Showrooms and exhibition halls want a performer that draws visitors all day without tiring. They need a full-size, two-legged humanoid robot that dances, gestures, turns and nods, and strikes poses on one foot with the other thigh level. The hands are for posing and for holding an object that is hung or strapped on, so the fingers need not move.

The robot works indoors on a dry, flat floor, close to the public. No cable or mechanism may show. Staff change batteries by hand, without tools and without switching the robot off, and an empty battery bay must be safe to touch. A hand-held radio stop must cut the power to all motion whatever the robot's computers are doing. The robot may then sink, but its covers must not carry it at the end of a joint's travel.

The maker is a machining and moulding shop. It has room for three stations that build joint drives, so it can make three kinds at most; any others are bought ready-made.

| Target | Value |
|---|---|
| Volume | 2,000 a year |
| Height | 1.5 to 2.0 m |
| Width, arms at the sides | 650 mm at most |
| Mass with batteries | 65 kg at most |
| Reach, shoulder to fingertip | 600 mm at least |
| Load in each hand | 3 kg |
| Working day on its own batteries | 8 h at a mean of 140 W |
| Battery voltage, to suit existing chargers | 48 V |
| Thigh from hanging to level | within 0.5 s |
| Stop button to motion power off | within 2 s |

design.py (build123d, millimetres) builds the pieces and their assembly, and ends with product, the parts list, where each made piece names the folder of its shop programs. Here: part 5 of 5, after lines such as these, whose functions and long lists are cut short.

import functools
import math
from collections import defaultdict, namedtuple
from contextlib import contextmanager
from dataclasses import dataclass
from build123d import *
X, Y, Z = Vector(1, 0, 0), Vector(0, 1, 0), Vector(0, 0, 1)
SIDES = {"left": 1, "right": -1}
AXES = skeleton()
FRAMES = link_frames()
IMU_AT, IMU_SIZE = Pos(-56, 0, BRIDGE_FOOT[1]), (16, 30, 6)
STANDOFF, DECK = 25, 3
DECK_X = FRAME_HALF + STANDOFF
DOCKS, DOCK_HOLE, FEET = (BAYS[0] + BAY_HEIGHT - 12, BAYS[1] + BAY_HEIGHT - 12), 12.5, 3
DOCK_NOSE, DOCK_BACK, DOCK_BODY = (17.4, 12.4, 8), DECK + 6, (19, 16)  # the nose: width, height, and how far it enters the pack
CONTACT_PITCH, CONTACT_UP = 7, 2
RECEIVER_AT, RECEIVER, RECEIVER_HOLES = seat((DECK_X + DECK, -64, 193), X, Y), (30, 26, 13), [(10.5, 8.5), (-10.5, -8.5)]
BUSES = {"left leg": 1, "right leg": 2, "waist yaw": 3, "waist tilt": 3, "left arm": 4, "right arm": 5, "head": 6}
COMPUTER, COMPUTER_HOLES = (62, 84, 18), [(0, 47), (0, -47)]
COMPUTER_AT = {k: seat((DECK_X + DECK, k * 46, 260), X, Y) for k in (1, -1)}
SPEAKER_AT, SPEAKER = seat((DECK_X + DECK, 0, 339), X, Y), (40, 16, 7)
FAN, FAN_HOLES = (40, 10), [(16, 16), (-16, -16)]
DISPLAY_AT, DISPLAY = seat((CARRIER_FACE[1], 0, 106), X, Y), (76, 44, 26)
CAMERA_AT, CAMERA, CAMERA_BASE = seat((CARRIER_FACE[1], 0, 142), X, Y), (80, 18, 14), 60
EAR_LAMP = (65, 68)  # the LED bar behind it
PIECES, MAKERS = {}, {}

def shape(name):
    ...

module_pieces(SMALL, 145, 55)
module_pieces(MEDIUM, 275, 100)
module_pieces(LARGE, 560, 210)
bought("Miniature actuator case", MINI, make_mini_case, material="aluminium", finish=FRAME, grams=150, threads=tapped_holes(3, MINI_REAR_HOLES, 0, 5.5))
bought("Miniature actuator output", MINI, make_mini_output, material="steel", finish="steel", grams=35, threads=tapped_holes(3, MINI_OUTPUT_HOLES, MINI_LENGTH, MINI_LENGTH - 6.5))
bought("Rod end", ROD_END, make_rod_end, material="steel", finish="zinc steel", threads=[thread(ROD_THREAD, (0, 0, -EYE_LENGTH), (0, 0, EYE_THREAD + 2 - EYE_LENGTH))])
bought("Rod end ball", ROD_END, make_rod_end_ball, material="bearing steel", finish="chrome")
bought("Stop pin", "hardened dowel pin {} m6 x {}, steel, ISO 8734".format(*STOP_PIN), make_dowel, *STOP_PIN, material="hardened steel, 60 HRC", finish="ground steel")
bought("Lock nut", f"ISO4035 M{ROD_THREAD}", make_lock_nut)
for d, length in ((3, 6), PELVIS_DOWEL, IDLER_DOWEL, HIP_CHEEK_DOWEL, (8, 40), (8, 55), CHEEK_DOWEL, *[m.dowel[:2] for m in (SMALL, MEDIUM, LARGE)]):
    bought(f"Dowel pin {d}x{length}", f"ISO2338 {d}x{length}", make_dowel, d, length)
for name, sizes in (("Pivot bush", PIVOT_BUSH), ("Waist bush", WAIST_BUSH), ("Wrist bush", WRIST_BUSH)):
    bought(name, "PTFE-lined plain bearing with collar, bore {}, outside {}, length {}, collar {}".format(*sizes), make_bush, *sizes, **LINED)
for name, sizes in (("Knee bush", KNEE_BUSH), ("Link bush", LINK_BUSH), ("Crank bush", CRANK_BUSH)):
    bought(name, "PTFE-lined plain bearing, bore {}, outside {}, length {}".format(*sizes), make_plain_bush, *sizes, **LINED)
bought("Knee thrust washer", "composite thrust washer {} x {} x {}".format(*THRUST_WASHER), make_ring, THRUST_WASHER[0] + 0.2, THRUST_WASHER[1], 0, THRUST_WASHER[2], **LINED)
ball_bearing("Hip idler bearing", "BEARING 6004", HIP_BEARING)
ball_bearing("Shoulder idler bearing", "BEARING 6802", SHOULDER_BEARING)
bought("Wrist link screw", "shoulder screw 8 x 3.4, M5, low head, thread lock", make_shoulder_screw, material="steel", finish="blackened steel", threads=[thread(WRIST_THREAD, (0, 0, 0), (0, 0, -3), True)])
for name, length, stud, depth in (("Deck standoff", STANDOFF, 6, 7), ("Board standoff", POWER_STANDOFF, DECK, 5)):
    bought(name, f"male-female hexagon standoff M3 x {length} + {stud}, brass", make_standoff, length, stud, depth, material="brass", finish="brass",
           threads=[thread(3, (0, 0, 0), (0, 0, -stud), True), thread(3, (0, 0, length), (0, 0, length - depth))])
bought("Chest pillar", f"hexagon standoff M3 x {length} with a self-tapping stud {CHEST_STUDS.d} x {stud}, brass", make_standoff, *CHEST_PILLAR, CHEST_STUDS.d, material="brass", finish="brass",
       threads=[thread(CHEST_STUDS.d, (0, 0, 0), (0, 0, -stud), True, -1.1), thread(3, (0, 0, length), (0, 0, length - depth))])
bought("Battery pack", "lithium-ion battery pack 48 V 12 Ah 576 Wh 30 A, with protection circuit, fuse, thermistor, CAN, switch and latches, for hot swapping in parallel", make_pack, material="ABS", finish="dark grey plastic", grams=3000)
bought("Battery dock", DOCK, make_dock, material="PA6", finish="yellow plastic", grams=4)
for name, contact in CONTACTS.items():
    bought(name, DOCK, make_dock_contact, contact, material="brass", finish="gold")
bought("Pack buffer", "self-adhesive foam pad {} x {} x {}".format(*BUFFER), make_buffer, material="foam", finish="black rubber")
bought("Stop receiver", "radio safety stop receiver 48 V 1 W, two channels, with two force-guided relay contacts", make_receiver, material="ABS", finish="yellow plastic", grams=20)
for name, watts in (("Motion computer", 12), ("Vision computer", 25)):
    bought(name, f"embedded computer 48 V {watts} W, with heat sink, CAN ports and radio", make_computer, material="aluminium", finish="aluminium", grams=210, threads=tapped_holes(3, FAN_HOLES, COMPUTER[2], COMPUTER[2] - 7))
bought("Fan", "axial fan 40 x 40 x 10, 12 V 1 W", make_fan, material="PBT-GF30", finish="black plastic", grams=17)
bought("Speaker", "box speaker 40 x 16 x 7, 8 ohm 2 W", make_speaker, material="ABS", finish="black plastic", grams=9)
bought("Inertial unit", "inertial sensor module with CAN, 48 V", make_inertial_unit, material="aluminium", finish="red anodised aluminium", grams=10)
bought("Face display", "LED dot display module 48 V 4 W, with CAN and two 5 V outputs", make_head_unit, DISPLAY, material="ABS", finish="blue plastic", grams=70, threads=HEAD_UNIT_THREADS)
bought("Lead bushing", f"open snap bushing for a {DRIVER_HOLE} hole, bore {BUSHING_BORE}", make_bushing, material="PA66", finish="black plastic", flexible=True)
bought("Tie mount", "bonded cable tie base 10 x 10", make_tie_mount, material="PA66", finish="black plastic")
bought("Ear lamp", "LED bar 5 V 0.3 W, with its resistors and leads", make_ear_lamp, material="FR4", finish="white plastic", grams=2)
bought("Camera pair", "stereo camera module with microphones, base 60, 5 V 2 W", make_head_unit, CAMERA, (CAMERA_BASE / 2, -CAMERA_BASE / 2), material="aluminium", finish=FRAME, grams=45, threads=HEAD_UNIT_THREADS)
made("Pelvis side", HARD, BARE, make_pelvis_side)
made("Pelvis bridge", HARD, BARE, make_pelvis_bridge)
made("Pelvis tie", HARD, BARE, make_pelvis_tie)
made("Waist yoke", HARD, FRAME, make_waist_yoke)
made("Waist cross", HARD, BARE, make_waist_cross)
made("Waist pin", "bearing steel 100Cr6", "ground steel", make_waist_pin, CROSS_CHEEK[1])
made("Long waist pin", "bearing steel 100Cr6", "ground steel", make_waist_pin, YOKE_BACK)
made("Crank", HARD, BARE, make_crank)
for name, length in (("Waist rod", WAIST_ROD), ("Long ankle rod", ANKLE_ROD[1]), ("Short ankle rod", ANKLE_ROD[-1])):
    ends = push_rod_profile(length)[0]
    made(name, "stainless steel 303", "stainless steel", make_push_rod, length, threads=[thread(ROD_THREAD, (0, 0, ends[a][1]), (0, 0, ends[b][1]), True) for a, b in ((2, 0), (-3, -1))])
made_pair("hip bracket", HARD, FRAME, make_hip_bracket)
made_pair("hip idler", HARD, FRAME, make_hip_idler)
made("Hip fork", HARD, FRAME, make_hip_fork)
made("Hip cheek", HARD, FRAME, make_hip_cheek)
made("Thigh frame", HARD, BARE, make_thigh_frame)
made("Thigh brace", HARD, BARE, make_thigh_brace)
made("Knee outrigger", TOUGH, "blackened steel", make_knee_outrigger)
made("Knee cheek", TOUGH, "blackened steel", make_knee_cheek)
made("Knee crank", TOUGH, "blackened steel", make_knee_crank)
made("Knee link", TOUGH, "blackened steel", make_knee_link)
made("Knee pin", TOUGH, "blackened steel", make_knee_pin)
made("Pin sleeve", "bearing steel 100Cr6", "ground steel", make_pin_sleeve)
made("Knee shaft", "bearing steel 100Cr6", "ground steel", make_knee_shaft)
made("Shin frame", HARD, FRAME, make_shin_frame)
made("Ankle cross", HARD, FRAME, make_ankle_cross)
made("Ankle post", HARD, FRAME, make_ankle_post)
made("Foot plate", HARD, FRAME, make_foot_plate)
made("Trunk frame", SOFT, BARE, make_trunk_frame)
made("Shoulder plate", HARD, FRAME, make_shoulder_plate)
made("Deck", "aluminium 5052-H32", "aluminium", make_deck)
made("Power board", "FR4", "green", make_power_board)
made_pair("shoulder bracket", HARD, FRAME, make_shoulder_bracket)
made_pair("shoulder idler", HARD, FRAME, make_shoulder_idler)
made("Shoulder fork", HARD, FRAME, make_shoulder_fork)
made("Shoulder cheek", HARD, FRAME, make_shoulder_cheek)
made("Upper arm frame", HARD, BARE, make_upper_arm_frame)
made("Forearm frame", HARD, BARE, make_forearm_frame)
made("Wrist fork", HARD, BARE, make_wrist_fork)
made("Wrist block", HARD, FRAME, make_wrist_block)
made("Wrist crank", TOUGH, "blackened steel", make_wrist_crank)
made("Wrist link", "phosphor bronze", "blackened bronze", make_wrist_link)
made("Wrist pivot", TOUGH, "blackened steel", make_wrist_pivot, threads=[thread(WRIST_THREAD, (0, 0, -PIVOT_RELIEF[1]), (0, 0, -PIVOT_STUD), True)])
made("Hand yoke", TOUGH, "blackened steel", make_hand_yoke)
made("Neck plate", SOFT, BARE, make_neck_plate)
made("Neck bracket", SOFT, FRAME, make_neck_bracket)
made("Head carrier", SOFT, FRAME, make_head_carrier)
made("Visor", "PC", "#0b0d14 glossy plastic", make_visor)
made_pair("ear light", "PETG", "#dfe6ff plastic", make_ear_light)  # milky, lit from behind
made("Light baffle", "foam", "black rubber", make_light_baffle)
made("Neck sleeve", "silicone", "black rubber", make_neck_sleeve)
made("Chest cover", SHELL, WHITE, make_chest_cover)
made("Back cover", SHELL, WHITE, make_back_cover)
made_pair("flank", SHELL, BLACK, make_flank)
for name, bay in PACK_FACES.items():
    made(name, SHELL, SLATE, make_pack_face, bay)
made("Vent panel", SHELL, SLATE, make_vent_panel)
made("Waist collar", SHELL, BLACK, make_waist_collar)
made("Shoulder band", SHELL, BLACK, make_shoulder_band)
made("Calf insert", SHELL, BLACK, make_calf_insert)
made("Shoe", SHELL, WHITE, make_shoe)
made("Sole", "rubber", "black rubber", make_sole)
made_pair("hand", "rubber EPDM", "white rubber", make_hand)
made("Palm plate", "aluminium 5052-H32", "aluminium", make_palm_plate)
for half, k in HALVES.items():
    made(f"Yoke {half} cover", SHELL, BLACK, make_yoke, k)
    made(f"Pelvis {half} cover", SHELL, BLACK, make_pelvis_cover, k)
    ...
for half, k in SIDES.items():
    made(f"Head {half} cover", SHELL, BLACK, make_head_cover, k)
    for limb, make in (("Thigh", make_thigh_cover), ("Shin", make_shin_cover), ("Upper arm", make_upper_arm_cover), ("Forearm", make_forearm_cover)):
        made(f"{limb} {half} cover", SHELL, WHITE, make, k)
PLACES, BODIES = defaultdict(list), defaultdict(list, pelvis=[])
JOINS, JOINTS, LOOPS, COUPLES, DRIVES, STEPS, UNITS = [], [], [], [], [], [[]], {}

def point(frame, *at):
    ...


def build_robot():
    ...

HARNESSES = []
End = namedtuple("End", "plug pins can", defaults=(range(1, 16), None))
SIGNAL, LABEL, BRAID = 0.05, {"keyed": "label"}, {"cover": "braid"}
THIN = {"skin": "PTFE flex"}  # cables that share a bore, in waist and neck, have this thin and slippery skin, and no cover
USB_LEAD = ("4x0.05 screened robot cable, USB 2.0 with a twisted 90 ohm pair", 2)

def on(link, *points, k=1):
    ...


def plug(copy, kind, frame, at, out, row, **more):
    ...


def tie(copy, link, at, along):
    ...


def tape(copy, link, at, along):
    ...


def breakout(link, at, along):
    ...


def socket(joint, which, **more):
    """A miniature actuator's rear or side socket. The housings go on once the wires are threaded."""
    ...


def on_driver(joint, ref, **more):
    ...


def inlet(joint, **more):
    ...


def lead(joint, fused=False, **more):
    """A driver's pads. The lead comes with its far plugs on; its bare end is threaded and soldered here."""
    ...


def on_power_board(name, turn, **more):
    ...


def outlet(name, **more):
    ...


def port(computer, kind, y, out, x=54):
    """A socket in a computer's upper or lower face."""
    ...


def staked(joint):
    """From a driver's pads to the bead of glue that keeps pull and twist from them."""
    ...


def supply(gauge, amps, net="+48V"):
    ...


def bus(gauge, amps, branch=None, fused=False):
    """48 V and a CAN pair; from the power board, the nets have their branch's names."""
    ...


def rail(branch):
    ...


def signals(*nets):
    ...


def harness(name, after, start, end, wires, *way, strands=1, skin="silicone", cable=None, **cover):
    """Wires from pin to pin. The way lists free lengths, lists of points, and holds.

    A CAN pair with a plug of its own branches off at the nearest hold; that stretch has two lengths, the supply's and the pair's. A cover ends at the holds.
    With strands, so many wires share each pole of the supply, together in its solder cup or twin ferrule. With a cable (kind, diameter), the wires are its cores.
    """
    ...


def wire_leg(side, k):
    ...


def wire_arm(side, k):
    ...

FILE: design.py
def wire_trunk():
    trunk = FRAMES["trunk"]
    for i, (name, way) in enumerate((("lower pack", (34, on("trunk", (60, -5, 204)))),
                                     ("upper pack", (132, on("trunk", (62, 1, 290), (62, 6, 240), (63, 10, 212), (58, 8, 198)))))):
        harness(f"{name} lead", "Fan-2", outlet(name), plug(f"Battery dock-{i + 1}", "solder", trunk, (DECK_X + DOCK_BACK, 0, DOCKS[i] + CONTACT_UP), Vector(0.6, 0, -0.8), Y, pitch=CONTACT_PITCH), supply(12, 28, rail(name))[::-1], *way)
    beside = plug("Motion computer-1", "JST GH 4", trunk * COMPUTER_AT[1], (-COMPUTER[0] / 2, 5, 4), -X, Y)
    for i, (name, end, *way) in enumerate((("lower", port("Motion", "JST GH 4", 28, -Z, 51.5), 50, on("trunk", (51, 5, 196), (51, 20, 197))), ("upper", beside, 42, on("trunk", (51.5, 1, 275))))):
        dock = plug(f"Battery dock-{i + 1}", "JST GH 4", trunk, (DECK_X + DOCK_BACK - 2.5, 0, DOCKS[i] - DOCK_BODY[1] / 2), -Z, Y)
        harness(f"{name} pack signals", "Fan-2", dock, end, signals("CAN_H", "CAN_L", "PRESENT", "GND"), *way, cover="twisted")
    harness("waist yaw cable", "@waist yaw module", outlet("waist yaw", after="Power board-1"), lead("waist yaw"), bus(16, 8, "waist yaw"), (43, 57),
            breakout("trunk", (43, -18, 44), Vector(-0.8, 0.55, -0.2)), 180, on("trunk", (18, -1, 36), (6, 0, 20)), on("pelvis", (3.6, 0, 130), (3.6, 0, 73), (6, 0, 66)), *staked("waist yaw")[::-1], **THIN)
    harness("inertial unit cable", "Inertial unit-1", End(on_driver("waist yaw", "J3"), (3, 4, 1, 2)), plug("Inertial unit-1", "JST PH 4", FRAMES["pelvis"] * IMU_AT, (0, 0, IMU_SIZE[2]), Z, Y),
            bus(26, SIGNAL, fused=True), 65, on("pelvis", (-35, 11, 65), (-42, 3, 64), (-45.5, 0, 72), (-45.5, 0, 82), (-51, 0, 88), (-56, 0, 83)))
    harness("waist tilt cable", "Power board-1", outlet("waist tilt"), inlet("left waist crank"), bus(18, 8, "waist tilt"), (35, 45), breakout("trunk", (46, 45, 36), -X), (23, 35))
    harness("waist tilt link", "@right waist crank module", lead("left waist crank"), inlet("right waist crank"), bus(18, 6), 105,
            on("trunk", (35, 49, 96), (40, 36, 86), (39, 0, 80)), breakout("trunk", (39, -25, 58), Vector(0, -0.6, -0.8)), (46, 60), on("trunk", (37, -36, 42), (34, -48, 44)))
    receiver = plug("Stop receiver-1", "JST PH 5", trunk * RECEIVER_AT, (4, -4, RECEIVER[2]), Z, X)
    harness("stop loop", "Fan-2", on_power_board("stop receiver", Rot(90, 0, 0)), receiver, [*supply(28, SIGNAL, rail("stop receiver")), *signals("LOOP_IN", "LOOP_OUT", "STOPPING")], 38,
            on("trunk", (76, -59, 179)))
    for name, k, y, length in (("Motion", 1, 62, 33), ("Vision", -1, -28, 28)):
        feed = f"{name.lower()} computer"
        harness(f"{feed} supply", "Fan-2", outlet(feed), port(name, "Micro-Fit 1x2", y, -Z, 58), supply(22, 0.5, rail(feed)), length)
        fan = plug(f"Fan-{(3 - k) // 2}", "lead", trunk * COMPUTER_AT[k], (k * 10, FAN[0] / 2, COMPUTER[2] + 5), Y, X, pitch=1.25)
        harness(f"{name} fan lead", "Fan-2", port(name, "JST GH 2", k * 62, Z, 59), fan, supply(28, 0.1, "+12V"), 55, on("trunk", (60, 62, 311), (66, 60, 314), (71, 57, 304), k=k))
    pairs = [f"CAN{n}_{pole}" for n in sorted(set(BUSES.values())) for pole in "HL"]
    harness("bus cable", "Fan-2", outlet("buses"), port("Motion", "JST GH 15", 28, -Z, 58), signals(*pairs, "RUN", "STOPPING", "GND"), 39)
    harness("computer link", "Fan-2", port("Motion", "JST GH 4", 21, Z, 60), port("Vision", "JST GH 4", -21, Z, 60), signals("TX+>RX+", "TX->RX-", "RX+>TX+", "RX->TX-"), 70,
            on("trunk", (60, 18, 318), (60, 0, 324), (60, -18, 318)))
    harness("speaker lead", "Fan-2", port("Motion", "JST GH 2", 32, Z), plug("Speaker-1", "lead", trunk * SPEAKER_AT, (SPEAKER[0] / 2, 0, 3.5), X, Y, pitch=1.25),
            [("SPK+", "AWG26 red", 0.5), ("SPK-", "AWG26 black", 0.5)], 45, on("trunk", (52, 32, 328), (51, 27, 338)))

def wire_head():
    head, tapes = FRAMES["head"], [tape("Deck-1", "trunk", (DECK_X + DECK + 1.5, -6, z), Z) for z in (245, 280)]
    harness("neck yaw cable", "@neck drive", outlet("head"), socket("neck yaw", "side"), bus(24, 1, "head"),
            90, on("trunk", (61, -42, 193), (67, -28, 203), (62, -10, 218)), tapes[0], 35.5, tapes[1], 135, on("trunk", (57, -10, 300), (57, -19, 318), (53, -26, 336), (42, -20, 358), (28, -4, 371)))
    harness("neck pitch cable", "Head carrier-1", socket("neck yaw", "rear"), socket("neck pitch", "side"), bus(26, 0.6), 150,
            on("trunk", (-13, 0, 360), (-7, -1, 354), (-0.5, -1.5, 361), (0, -1.5, 385)), on("neck", (0, -1.5, -33), (6, -3, -25), (20, -9, -20), (29, -15, -8), (22, -17, 0)), **THIN)
    harness("face display cable", "Head carrier-1", socket("neck pitch", "rear"), plug("Face display-1", "JST PH 4", head * DISPLAY_AT, (32, -6, 0), -Z, Y, after="Face display-1"), bus(26, 0.1), 200,
            on("neck", (-13, -26, 0), (-7, -32, 1), (-1, -26, 1)), on("head", (-1, 25, 1), (0, 31, 9), (12, 30, 40), (24, 30, 75), (32, 32, 99)), **THIN)
    harness("camera cable", "Head carrier-1", port("Vision", "JST GH 4", -33, Z), plug("Camera pair-1", "JST GH 4", head * CAMERA_AT, (32, 0, 0), -Z, Y, after="Camera pair-1", fitted_in_place=True),
            [*supply(28, 0.4, "+5V"), *signals("D+", "D-")], 200,
            on("trunk", (51, -34, 332), (38, -24, 346), (22, -4, 346), (5, 2, 351), (0.5, 1.8, 364), (0, 1.8, 385)),
            on("neck", (0, 1.8, -33), (-6, 1, -25), (-16, -9, -23)), tie("Neck bracket-1", "neck", (-18, -22, -20), Vector(0, -0.96, 0.28)),
            265, on("neck", (-17, -34, -15), (-6, -38, -6), (1, -26, -1)), on("head", (1, 26, -1), (6, 35, 8), (18, 35, 40), (28, 37, 90), (29, 34, 130), (35, 32, 142)), cable=USB_LEAD)
    for i, (side, k) in enumerate(SIDES.items(), 1):
        lamp = plug(f"Ear lamp-{i}", "lead", head, (-9, k * EAR_LAMP[0], 79), Y * -k, X, pitch=1.25)
        output = plug("Face display-1", "JST GH 2", head * DISPLAY_AT, (k * DISPLAY[0] / 2, -12, 6), X * k, Y)
        harness(f"{side} ear lamp lead", "Camera pair-1", output, lamp, supply(28, 0.06, "+5V"), 125, on("head", (46, 50, 92), (28, 52, 72), (10, 48, 56), (-6, 50, 68), k=k))


def lay_harnesses():
    for side, k in SIDES.items():
        wire_leg(side, k)
        wire_arm(side, k)
    wire_trunk()
    wire_head()

def figure(seconds, **angles):
    angles = {name.replace("_", " "): angle for name, angle in angles.items()}
    return {"move": {name: angles.get(name, p.angle) - p.angle for name, p in AXES.items()}, "seconds": seconds}


SHOW = [
    figure(1.4, left_shoulder_roll=75, right_shoulder_roll=105, left_shoulder_pitch=0, right_shoulder_pitch=0, left_shoulder_yaw=0, right_shoulder_yaw=0, left_elbow=-5, right_elbow=-5,
           left_wrist_pitch=0, right_wrist_pitch=0, left_wrist_roll=-25, right_wrist_roll=-25, right_hip_pitch=-70, right_knee=35, right_ankle_pitch=10, waist_pitch=-12, waist_roll=-6, neck_yaw=35),
    figure(1.4, left_shoulder_pitch=-150, right_shoulder_pitch=-60, left_shoulder_roll=25, right_shoulder_roll=30, left_elbow=-30, right_elbow=-110, left_forearm_twist=80, right_forearm_twist=-60,
           left_wrist_pitch=45, right_wrist_pitch=-55, left_wrist_roll=40, right_hip_pitch=-60, right_hip_roll=35, right_hip_yaw=35, right_knee=90, right_ankle_roll=6, waist_yaw=40, neck_yaw=-30, neck_pitch=-15),
    figure(1.4, left_shoulder_pitch=-50, right_shoulder_pitch=45, left_shoulder_roll=20, right_shoulder_roll=25, left_elbow=-100, right_elbow=-60, right_hip_pitch=5, right_knee=85,
           left_hip_pitch=-52, left_knee=44, left_ankle_pitch=-10, waist_yaw=-30, waist_roll=6, neck_pitch=12),
    figure(1.4),
]


def copies(piece):
    return [at * shape(piece) for at in PLACES[piece]]


if __name__ == "__main__":
    build_robot()
    lay_harnesses()
    assembly = Compound(children=[
        *copies("Small housing"),  # Small housing
        *copies("Small lock ring"),  # Small lock ring
        *copies("Small output flange"),  # Small output flange
        *copies("Small bearing shield"),  # Small bearing shield
        *copies("Small rotor shaft"),  # Small rotor shaft
        *copies("Small cable tube"),  # Small cable tube
        *copies("Small end cover"),  # Small end cover
        *copies("Small driver board"),  # Small driver board
        *copies("Small stator"),  # Small stator
        *copies("Small rotor"),  # Small rotor
        *copies("Small ring gear"),  # Small ring gear
        *copies("Small sun gear"),  # Small sun gear
        *copies("Small output gear"),  # Small output gear
        *copies("Small output bearing outer ring"),  # Small output bearing outer ring
        *copies("Small output bearing inner ring"),  # Small output bearing inner ring
        *copies("Small rotor bearing inner ring"),  # Small rotor bearing inner ring
        *copies("Small rotor bearing outer ring"),  # Small rotor bearing outer ring
        *copies("Small tube bearing inner ring"),  # Small tube bearing inner ring
        *copies("Small tube bearing outer ring"),  # Small tube bearing outer ring
        *copies("Small rotor encoder ring"),  # Small rotor encoder ring
        *copies("Small output encoder ring"),  # Small output encoder ring
        *copies("Small gap pad"),  # Small gap pad
        *copies("Medium housing"),  # Medium housing
        *copies("Medium lock ring"),  # Medium lock ring
        *copies("Medium output flange"),  # Medium output flange
        *copies("Medium bearing shield"),  # Medium bearing shield
        *copies("Medium rotor shaft"),  # Medium rotor shaft
        *copies("Medium cable tube"),  # Medium cable tube
        *copies("Medium end cover"),  # Medium end cover
        *copies("Medium driver board"),  # Medium driver board
        *copies("Medium stator"),  # Medium stator
        *copies("Medium rotor"),  # Medium rotor
        *copies("Medium ring gear"),  # Medium ring gear
        *copies("Medium sun gear"),  # Medium sun gear
        *copies("Medium output gear"),  # Medium output gear
        *copies("Medium output bearing outer ring"),  # Medium output bearing outer ring
        *copies("Medium output bearing inner ring"),  # Medium output bearing inner ring
        *copies("Medium rotor bearing inner ring"),  # Medium rotor bearing inner ring
        *copies("Medium rotor bearing outer ring"),  # Medium rotor bearing outer ring
        *copies("Medium tube bearing inner ring"),  # Medium tube bearing inner ring
        *copies("Medium tube bearing outer ring"),  # Medium tube bearing outer ring
        *copies("Medium rotor encoder ring"),  # Medium rotor encoder ring
        *copies("Medium output encoder ring"),  # Medium output encoder ring
        *copies("Medium gap pad"),  # Medium gap pad
        *copies("Large housing"),  # Large housing
        *copies("Large lock ring"),  # Large lock ring
        *copies("Large output flange"),  # Large output flange
        *copies("Large bearing shield"),  # Large bearing shield
        *copies("Large rotor shaft"),  # Large rotor shaft
        *copies("Large cable tube"),  # Large cable tube
        *copies("Large end cover"),  # Large end cover
        *copies("Large driver board"),  # Large driver board
        *copies("Large stator"),  # Large stator
        *copies("Large rotor"),  # Large rotor
        *copies("Large ring gear"),  # Large ring gear
        *copies("Large sun gear"),  # Large sun gear
        *copies("Large output gear"),  # Large output gear
        *copies("Large output bearing outer ring"),  # Large output bearing outer ring
        *copies("Large output bearing inner ring"),  # Large output bearing inner ring
        *copies("Large rotor bearing inner ring"),  # Large rotor bearing inner ring
        *copies("Large rotor bearing outer ring"),  # Large rotor bearing outer ring
        *copies("Large tube bearing inner ring"),  # Large tube bearing inner ring
        *copies("Large tube bearing outer ring"),  # Large tube bearing outer ring
        *copies("Large rotor encoder ring"),  # Large rotor encoder ring
        *copies("Large output encoder ring"),  # Large output encoder ring
        *copies("Large gap pad"),  # Large gap pad
        *copies("Miniature actuator case"),  # Miniature actuator case
        *copies("Miniature actuator output"),  # Miniature actuator output
        *copies("Rod end"),  # Rod end
        *copies("Rod end ball"),  # Rod end ball
        *copies("Stop pin"),  # Stop pin
        *copies("Lock nut"),  # Lock nut
        *copies("Dowel pin 3x6"),  # Dowel pin 3x6
        *copies("Dowel pin 8x16"),  # Dowel pin 8x16
        *copies("Dowel pin 6x14"),  # Dowel pin 6x14
        *copies("Dowel pin 4x12"),  # Dowel pin 4x12
        *copies("Dowel pin 8x40"),  # Dowel pin 8x40
        *copies("Dowel pin 8x55"),  # Dowel pin 8x55
        *copies("Dowel pin 10x24"),  # Dowel pin 10x24
        *copies("Dowel pin 4x18"),  # Dowel pin 4x18
        *copies("Dowel pin 5x24"),  # Dowel pin 5x24
        *copies("Dowel pin 6x24"),  # Dowel pin 6x24
        *copies("Pivot bush"),  # Pivot bush
        *copies("Waist bush"),  # Waist bush
        *copies("Wrist bush"),  # Wrist bush
        *copies("Knee bush"),  # Knee bush
        *copies("Link bush"),  # Link bush
        *copies("Crank bush"),  # Crank bush
        *copies("Knee thrust washer"),  # Knee thrust washer
        *copies("Hip idler bearing inner ring"),  # Hip idler bearing inner ring
        *copies("Hip idler bearing outer ring"),  # Hip idler bearing outer ring
        *copies("Shoulder idler bearing inner ring"),  # Shoulder idler bearing inner ring
        *copies("Shoulder idler bearing outer ring"),  # Shoulder idler bearing outer ring
        *copies("Wrist link screw"),  # Wrist link screw
        *copies("Deck standoff"),  # Deck standoff
        *copies("Board standoff"),  # Board standoff
        *copies("Chest pillar"),  # Chest pillar
        *copies("Battery pack"),  # Battery pack
        *copies("Battery dock"),  # Battery dock
        *copies("Dock contact"),  # Dock contact
        *copies("Dock signal contact"),  # Dock signal contact
        *copies("Pack buffer"),  # Pack buffer
        *copies("Stop receiver"),  # Stop receiver
        *copies("Motion computer"),  # Motion computer
        *copies("Vision computer"),  # Vision computer
        *copies("Fan"),  # Fan
        *copies("Speaker"),  # Speaker
        *copies("Inertial unit"),  # Inertial unit
        *copies("Face display"),  # Face display
        *copies("Lead bushing"),  # Lead bushing
        *copies("Tie mount"),  # Tie mount
        *copies("Ear lamp"),  # Ear lamp
        *copies("Camera pair"),  # Camera pair
        *copies("Pelvis side"),  # Pelvis side
        *copies("Pelvis bridge"),  # Pelvis bridge
        *copies("Pelvis tie"),  # Pelvis tie
        *copies("Waist yoke"),  # Waist yoke
        *copies("Waist cross"),  # Waist cross
        *copies("Waist pin"),  # Waist pin
        *copies("Long waist pin"),  # Long waist pin
        *copies("Crank"),  # Crank
        *copies("Waist rod"),  # Waist rod
        *copies("Long ankle rod"),  # Long ankle rod
        *copies("Short ankle rod"),  # Short ankle rod
        *copies("Left hip bracket"),  # Left hip bracket
        *copies("Right hip bracket"),  # Right hip bracket
        *copies("Left hip idler"),  # Left hip idler
        *copies("Right hip idler"),  # Right hip idler
        *copies("Hip fork"),  # Hip fork
        *copies("Hip cheek"),  # Hip cheek
        *copies("Thigh frame"),  # Thigh frame
        *copies("Thigh brace"),  # Thigh brace
        *copies("Knee outrigger"),  # Knee outrigger
        *copies("Knee cheek"),  # Knee cheek
        *copies("Knee crank"),  # Knee crank
        *copies("Knee link"),  # Knee link
        *copies("Knee pin"),  # Knee pin
        *copies("Pin sleeve"),  # Pin sleeve
        *copies("Knee shaft"),  # Knee shaft
        *copies("Shin frame"),  # Shin frame
        *copies("Ankle cross"),  # Ankle cross
        *copies("Ankle post"),  # Ankle post
        *copies("Foot plate"),  # Foot plate
        *copies("Trunk frame"),  # Trunk frame
        *copies("Shoulder plate"),  # Shoulder plate
        *copies("Deck"),  # Deck
        *copies("Power board"),  # Power board
        *copies("Left shoulder bracket"),  # Left shoulder bracket
        *copies("Right shoulder bracket"),  # Right shoulder bracket
        *copies("Left shoulder idler"),  # Left shoulder idler
        *copies("Right shoulder idler"),  # Right shoulder idler
        *copies("Shoulder fork"),  # Shoulder fork
        *copies("Shoulder cheek"),  # Shoulder cheek
        *copies("Upper arm frame"),  # Upper arm frame
        *copies("Forearm frame"),  # Forearm frame
        *copies("Wrist fork"),  # Wrist fork
        *copies("Wrist block"),  # Wrist block
        *copies("Wrist crank"),  # Wrist crank
        *copies("Wrist link"),  # Wrist link
        *copies("Wrist pivot"),  # Wrist pivot
        *copies("Hand yoke"),  # Hand yoke
        *copies("Neck plate"),  # Neck plate
        *copies("Neck bracket"),  # Neck bracket
        *copies("Head carrier"),  # Head carrier
        *copies("Visor"),  # Visor
        *copies("Left ear light"),  # Left ear light
        *copies("Right ear light"),  # Right ear light
        *copies("Light baffle"),  # Light baffle
        *copies("Neck sleeve"),  # Neck sleeve
        *copies("Chest cover"),  # Chest cover
        *copies("Back cover"),  # Back cover
        *copies("Left flank"),  # Left flank
        *copies("Right flank"),  # Right flank
        *copies("Lower pack face"),  # Lower pack face
        *copies("Upper pack face"),  # Upper pack face
        *copies("Vent panel"),  # Vent panel
        *copies("Waist collar"),  # Waist collar
        *copies("Shoulder band"),  # Shoulder band
        *copies("Calf insert"),  # Calf insert
        *copies("Shoe"),  # Shoe
        *copies("Sole"),  # Sole
        *copies("Left hand"),  # Left hand
        *copies("Right hand"),  # Right hand
        *copies("Palm plate"),  # Palm plate
        *copies("Yoke front cover"),  # Yoke front cover
        *copies("Pelvis front cover"),  # Pelvis front cover
        *copies("Left hip front cover"),  # Left hip front cover
        *copies("Right hip front cover"),  # Right hip front cover
        *copies("Left hip cap front cover"),  # Left hip cap front cover
        *copies("Right hip cap front cover"),  # Right hip cap front cover
        *copies("Left shoulder cap front cover"),  # Left shoulder cap front cover
        *copies("Right shoulder cap front cover"),  # Right shoulder cap front cover
        *copies("Wrist cap front cover"),  # Wrist cap front cover
        *copies("Wrist front cover"),  # Wrist front cover
        *copies("Yoke rear cover"),  # Yoke rear cover
        *copies("Pelvis rear cover"),  # Pelvis rear cover
        *copies("Left hip rear cover"),  # Left hip rear cover
        *copies("Right hip rear cover"),  # Right hip rear cover
        *copies("Left hip cap rear cover"),  # Left hip cap rear cover
        *copies("Right hip cap rear cover"),  # Right hip cap rear cover
        *copies("Left shoulder cap rear cover"),  # Left shoulder cap rear cover
        *copies("Right shoulder cap rear cover"),  # Right shoulder cap rear cover
        *copies("Wrist cap rear cover"),  # Wrist cap rear cover
        *copies("Wrist rear cover"),  # Wrist rear cover
        *copies("Head left cover"),  # Head left cover
        *copies("Thigh left cover"),  # Thigh left cover
        *copies("Shin left cover"),  # Shin left cover
        *copies("Upper arm left cover"),  # Upper arm left cover
        *copies("Forearm left cover"),  # Forearm left cover
        *copies("Head right cover"),  # Head right cover
        *copies("Thigh right cover"),  # Thigh right cover
        *copies("Shin right cover"),  # Shin right cover
        *copies("Upper arm right cover"),  # Upper arm right cover
        *copies("Forearm right cover"),  # Forearm right cover
        *copies("Cap screw M2x8, thread lock"),  # Cap screw M2x8, thread lock
        *copies("Button screw M4x12, thread lock"),  # Button screw M4x12, thread lock
        *copies("Cap screw M2.5x10, thread lock"),  # Cap screw M2.5x10, thread lock
        *copies("Button screw M5x16, thread lock"),  # Button screw M5x16, thread lock
        *copies("Cap screw M3x8, nylon patch"),  # Cap screw M3x8, nylon patch
        *copies("Button screw M6x20, thread lock"),  # Button screw M6x20, thread lock
        *copies("Countersunk screw M3x8, thread lock"),  # Countersunk screw M3x8, thread lock
        *copies("Button screw M5x25, thread lock"),  # Button screw M5x25, thread lock
        *copies("Button screw M4x16, thread lock"),  # Button screw M4x16, thread lock
        *copies("Button screw M5x30, thread lock"),  # Button screw M5x30, thread lock
        *copies("Button screw M3x10, thread lock"),  # Button screw M3x10, thread lock
        *copies("Button screw M4x20, thread lock"),  # Button screw M4x20, thread lock
        *copies("Button screw M8x25, thread lock"),  # Button screw M8x25, thread lock
        *copies("Button screw M2.5x8, nylon patch"),  # Button screw M2.5x8, nylon patch
        *copies("Tapping screw 2.9x13"),  # Tapping screw 2.9x13
        *copies("Countersunk screw M5x12, thread lock"),  # Countersunk screw M5x12, thread lock
        *copies("Button screw M6x10, thread lock"),  # Button screw M6x10, thread lock
        *copies("Button screw M6x25, thread lock"),  # Button screw M6x25, thread lock
        *copies("Tapping screw 2.9x19"),  # Tapping screw 2.9x19
        *copies("Button screw M4x8, thread lock"),  # Button screw M4x8, thread lock
        *copies("Countersunk screw M4x12, thread lock"),  # Countersunk screw M4x12, thread lock
        *copies("Cap screw M3x6, nylon patch"),  # Cap screw M3x6, nylon patch
        *copies("Button screw M3x16, thread lock"),  # Button screw M3x16, thread lock
        *copies("Tapping screw 2.9x16"),  # Tapping screw 2.9x16
        *copies("Countersunk screw M3x10, thread lock"),  # Countersunk screw M3x10, thread lock
        *copies("Countersunk screw M3x12, thread lock"),  # Countersunk screw M3x12, thread lock
    ])
    product = {
        "name": "Full-size bipedal humanoid robot",
        "yearly": 2000,
        "pieces": PIECES,
        "bodies": BODIES,
        "joins": JOINS,
        "joints": JOINTS,
        "loops": LOOPS,
        "couples": COUPLES,
        "drives": DRIVES,
        "tools": [{"on": f"{side.capitalize()} hand-1", "at": point(FRAMES[f"{side} hand"], 0, -12 * k, -90), "payload_kg": 3} for side, k in SIDES.items()],
        "balances": True,
        "harnesses": HARNESSES,
        "order": STEPS[0],
        "show": SHOW,
        "spec": {"grams": 55000, "volts": 48, "watts": 140, "run_hours": 8},
    }
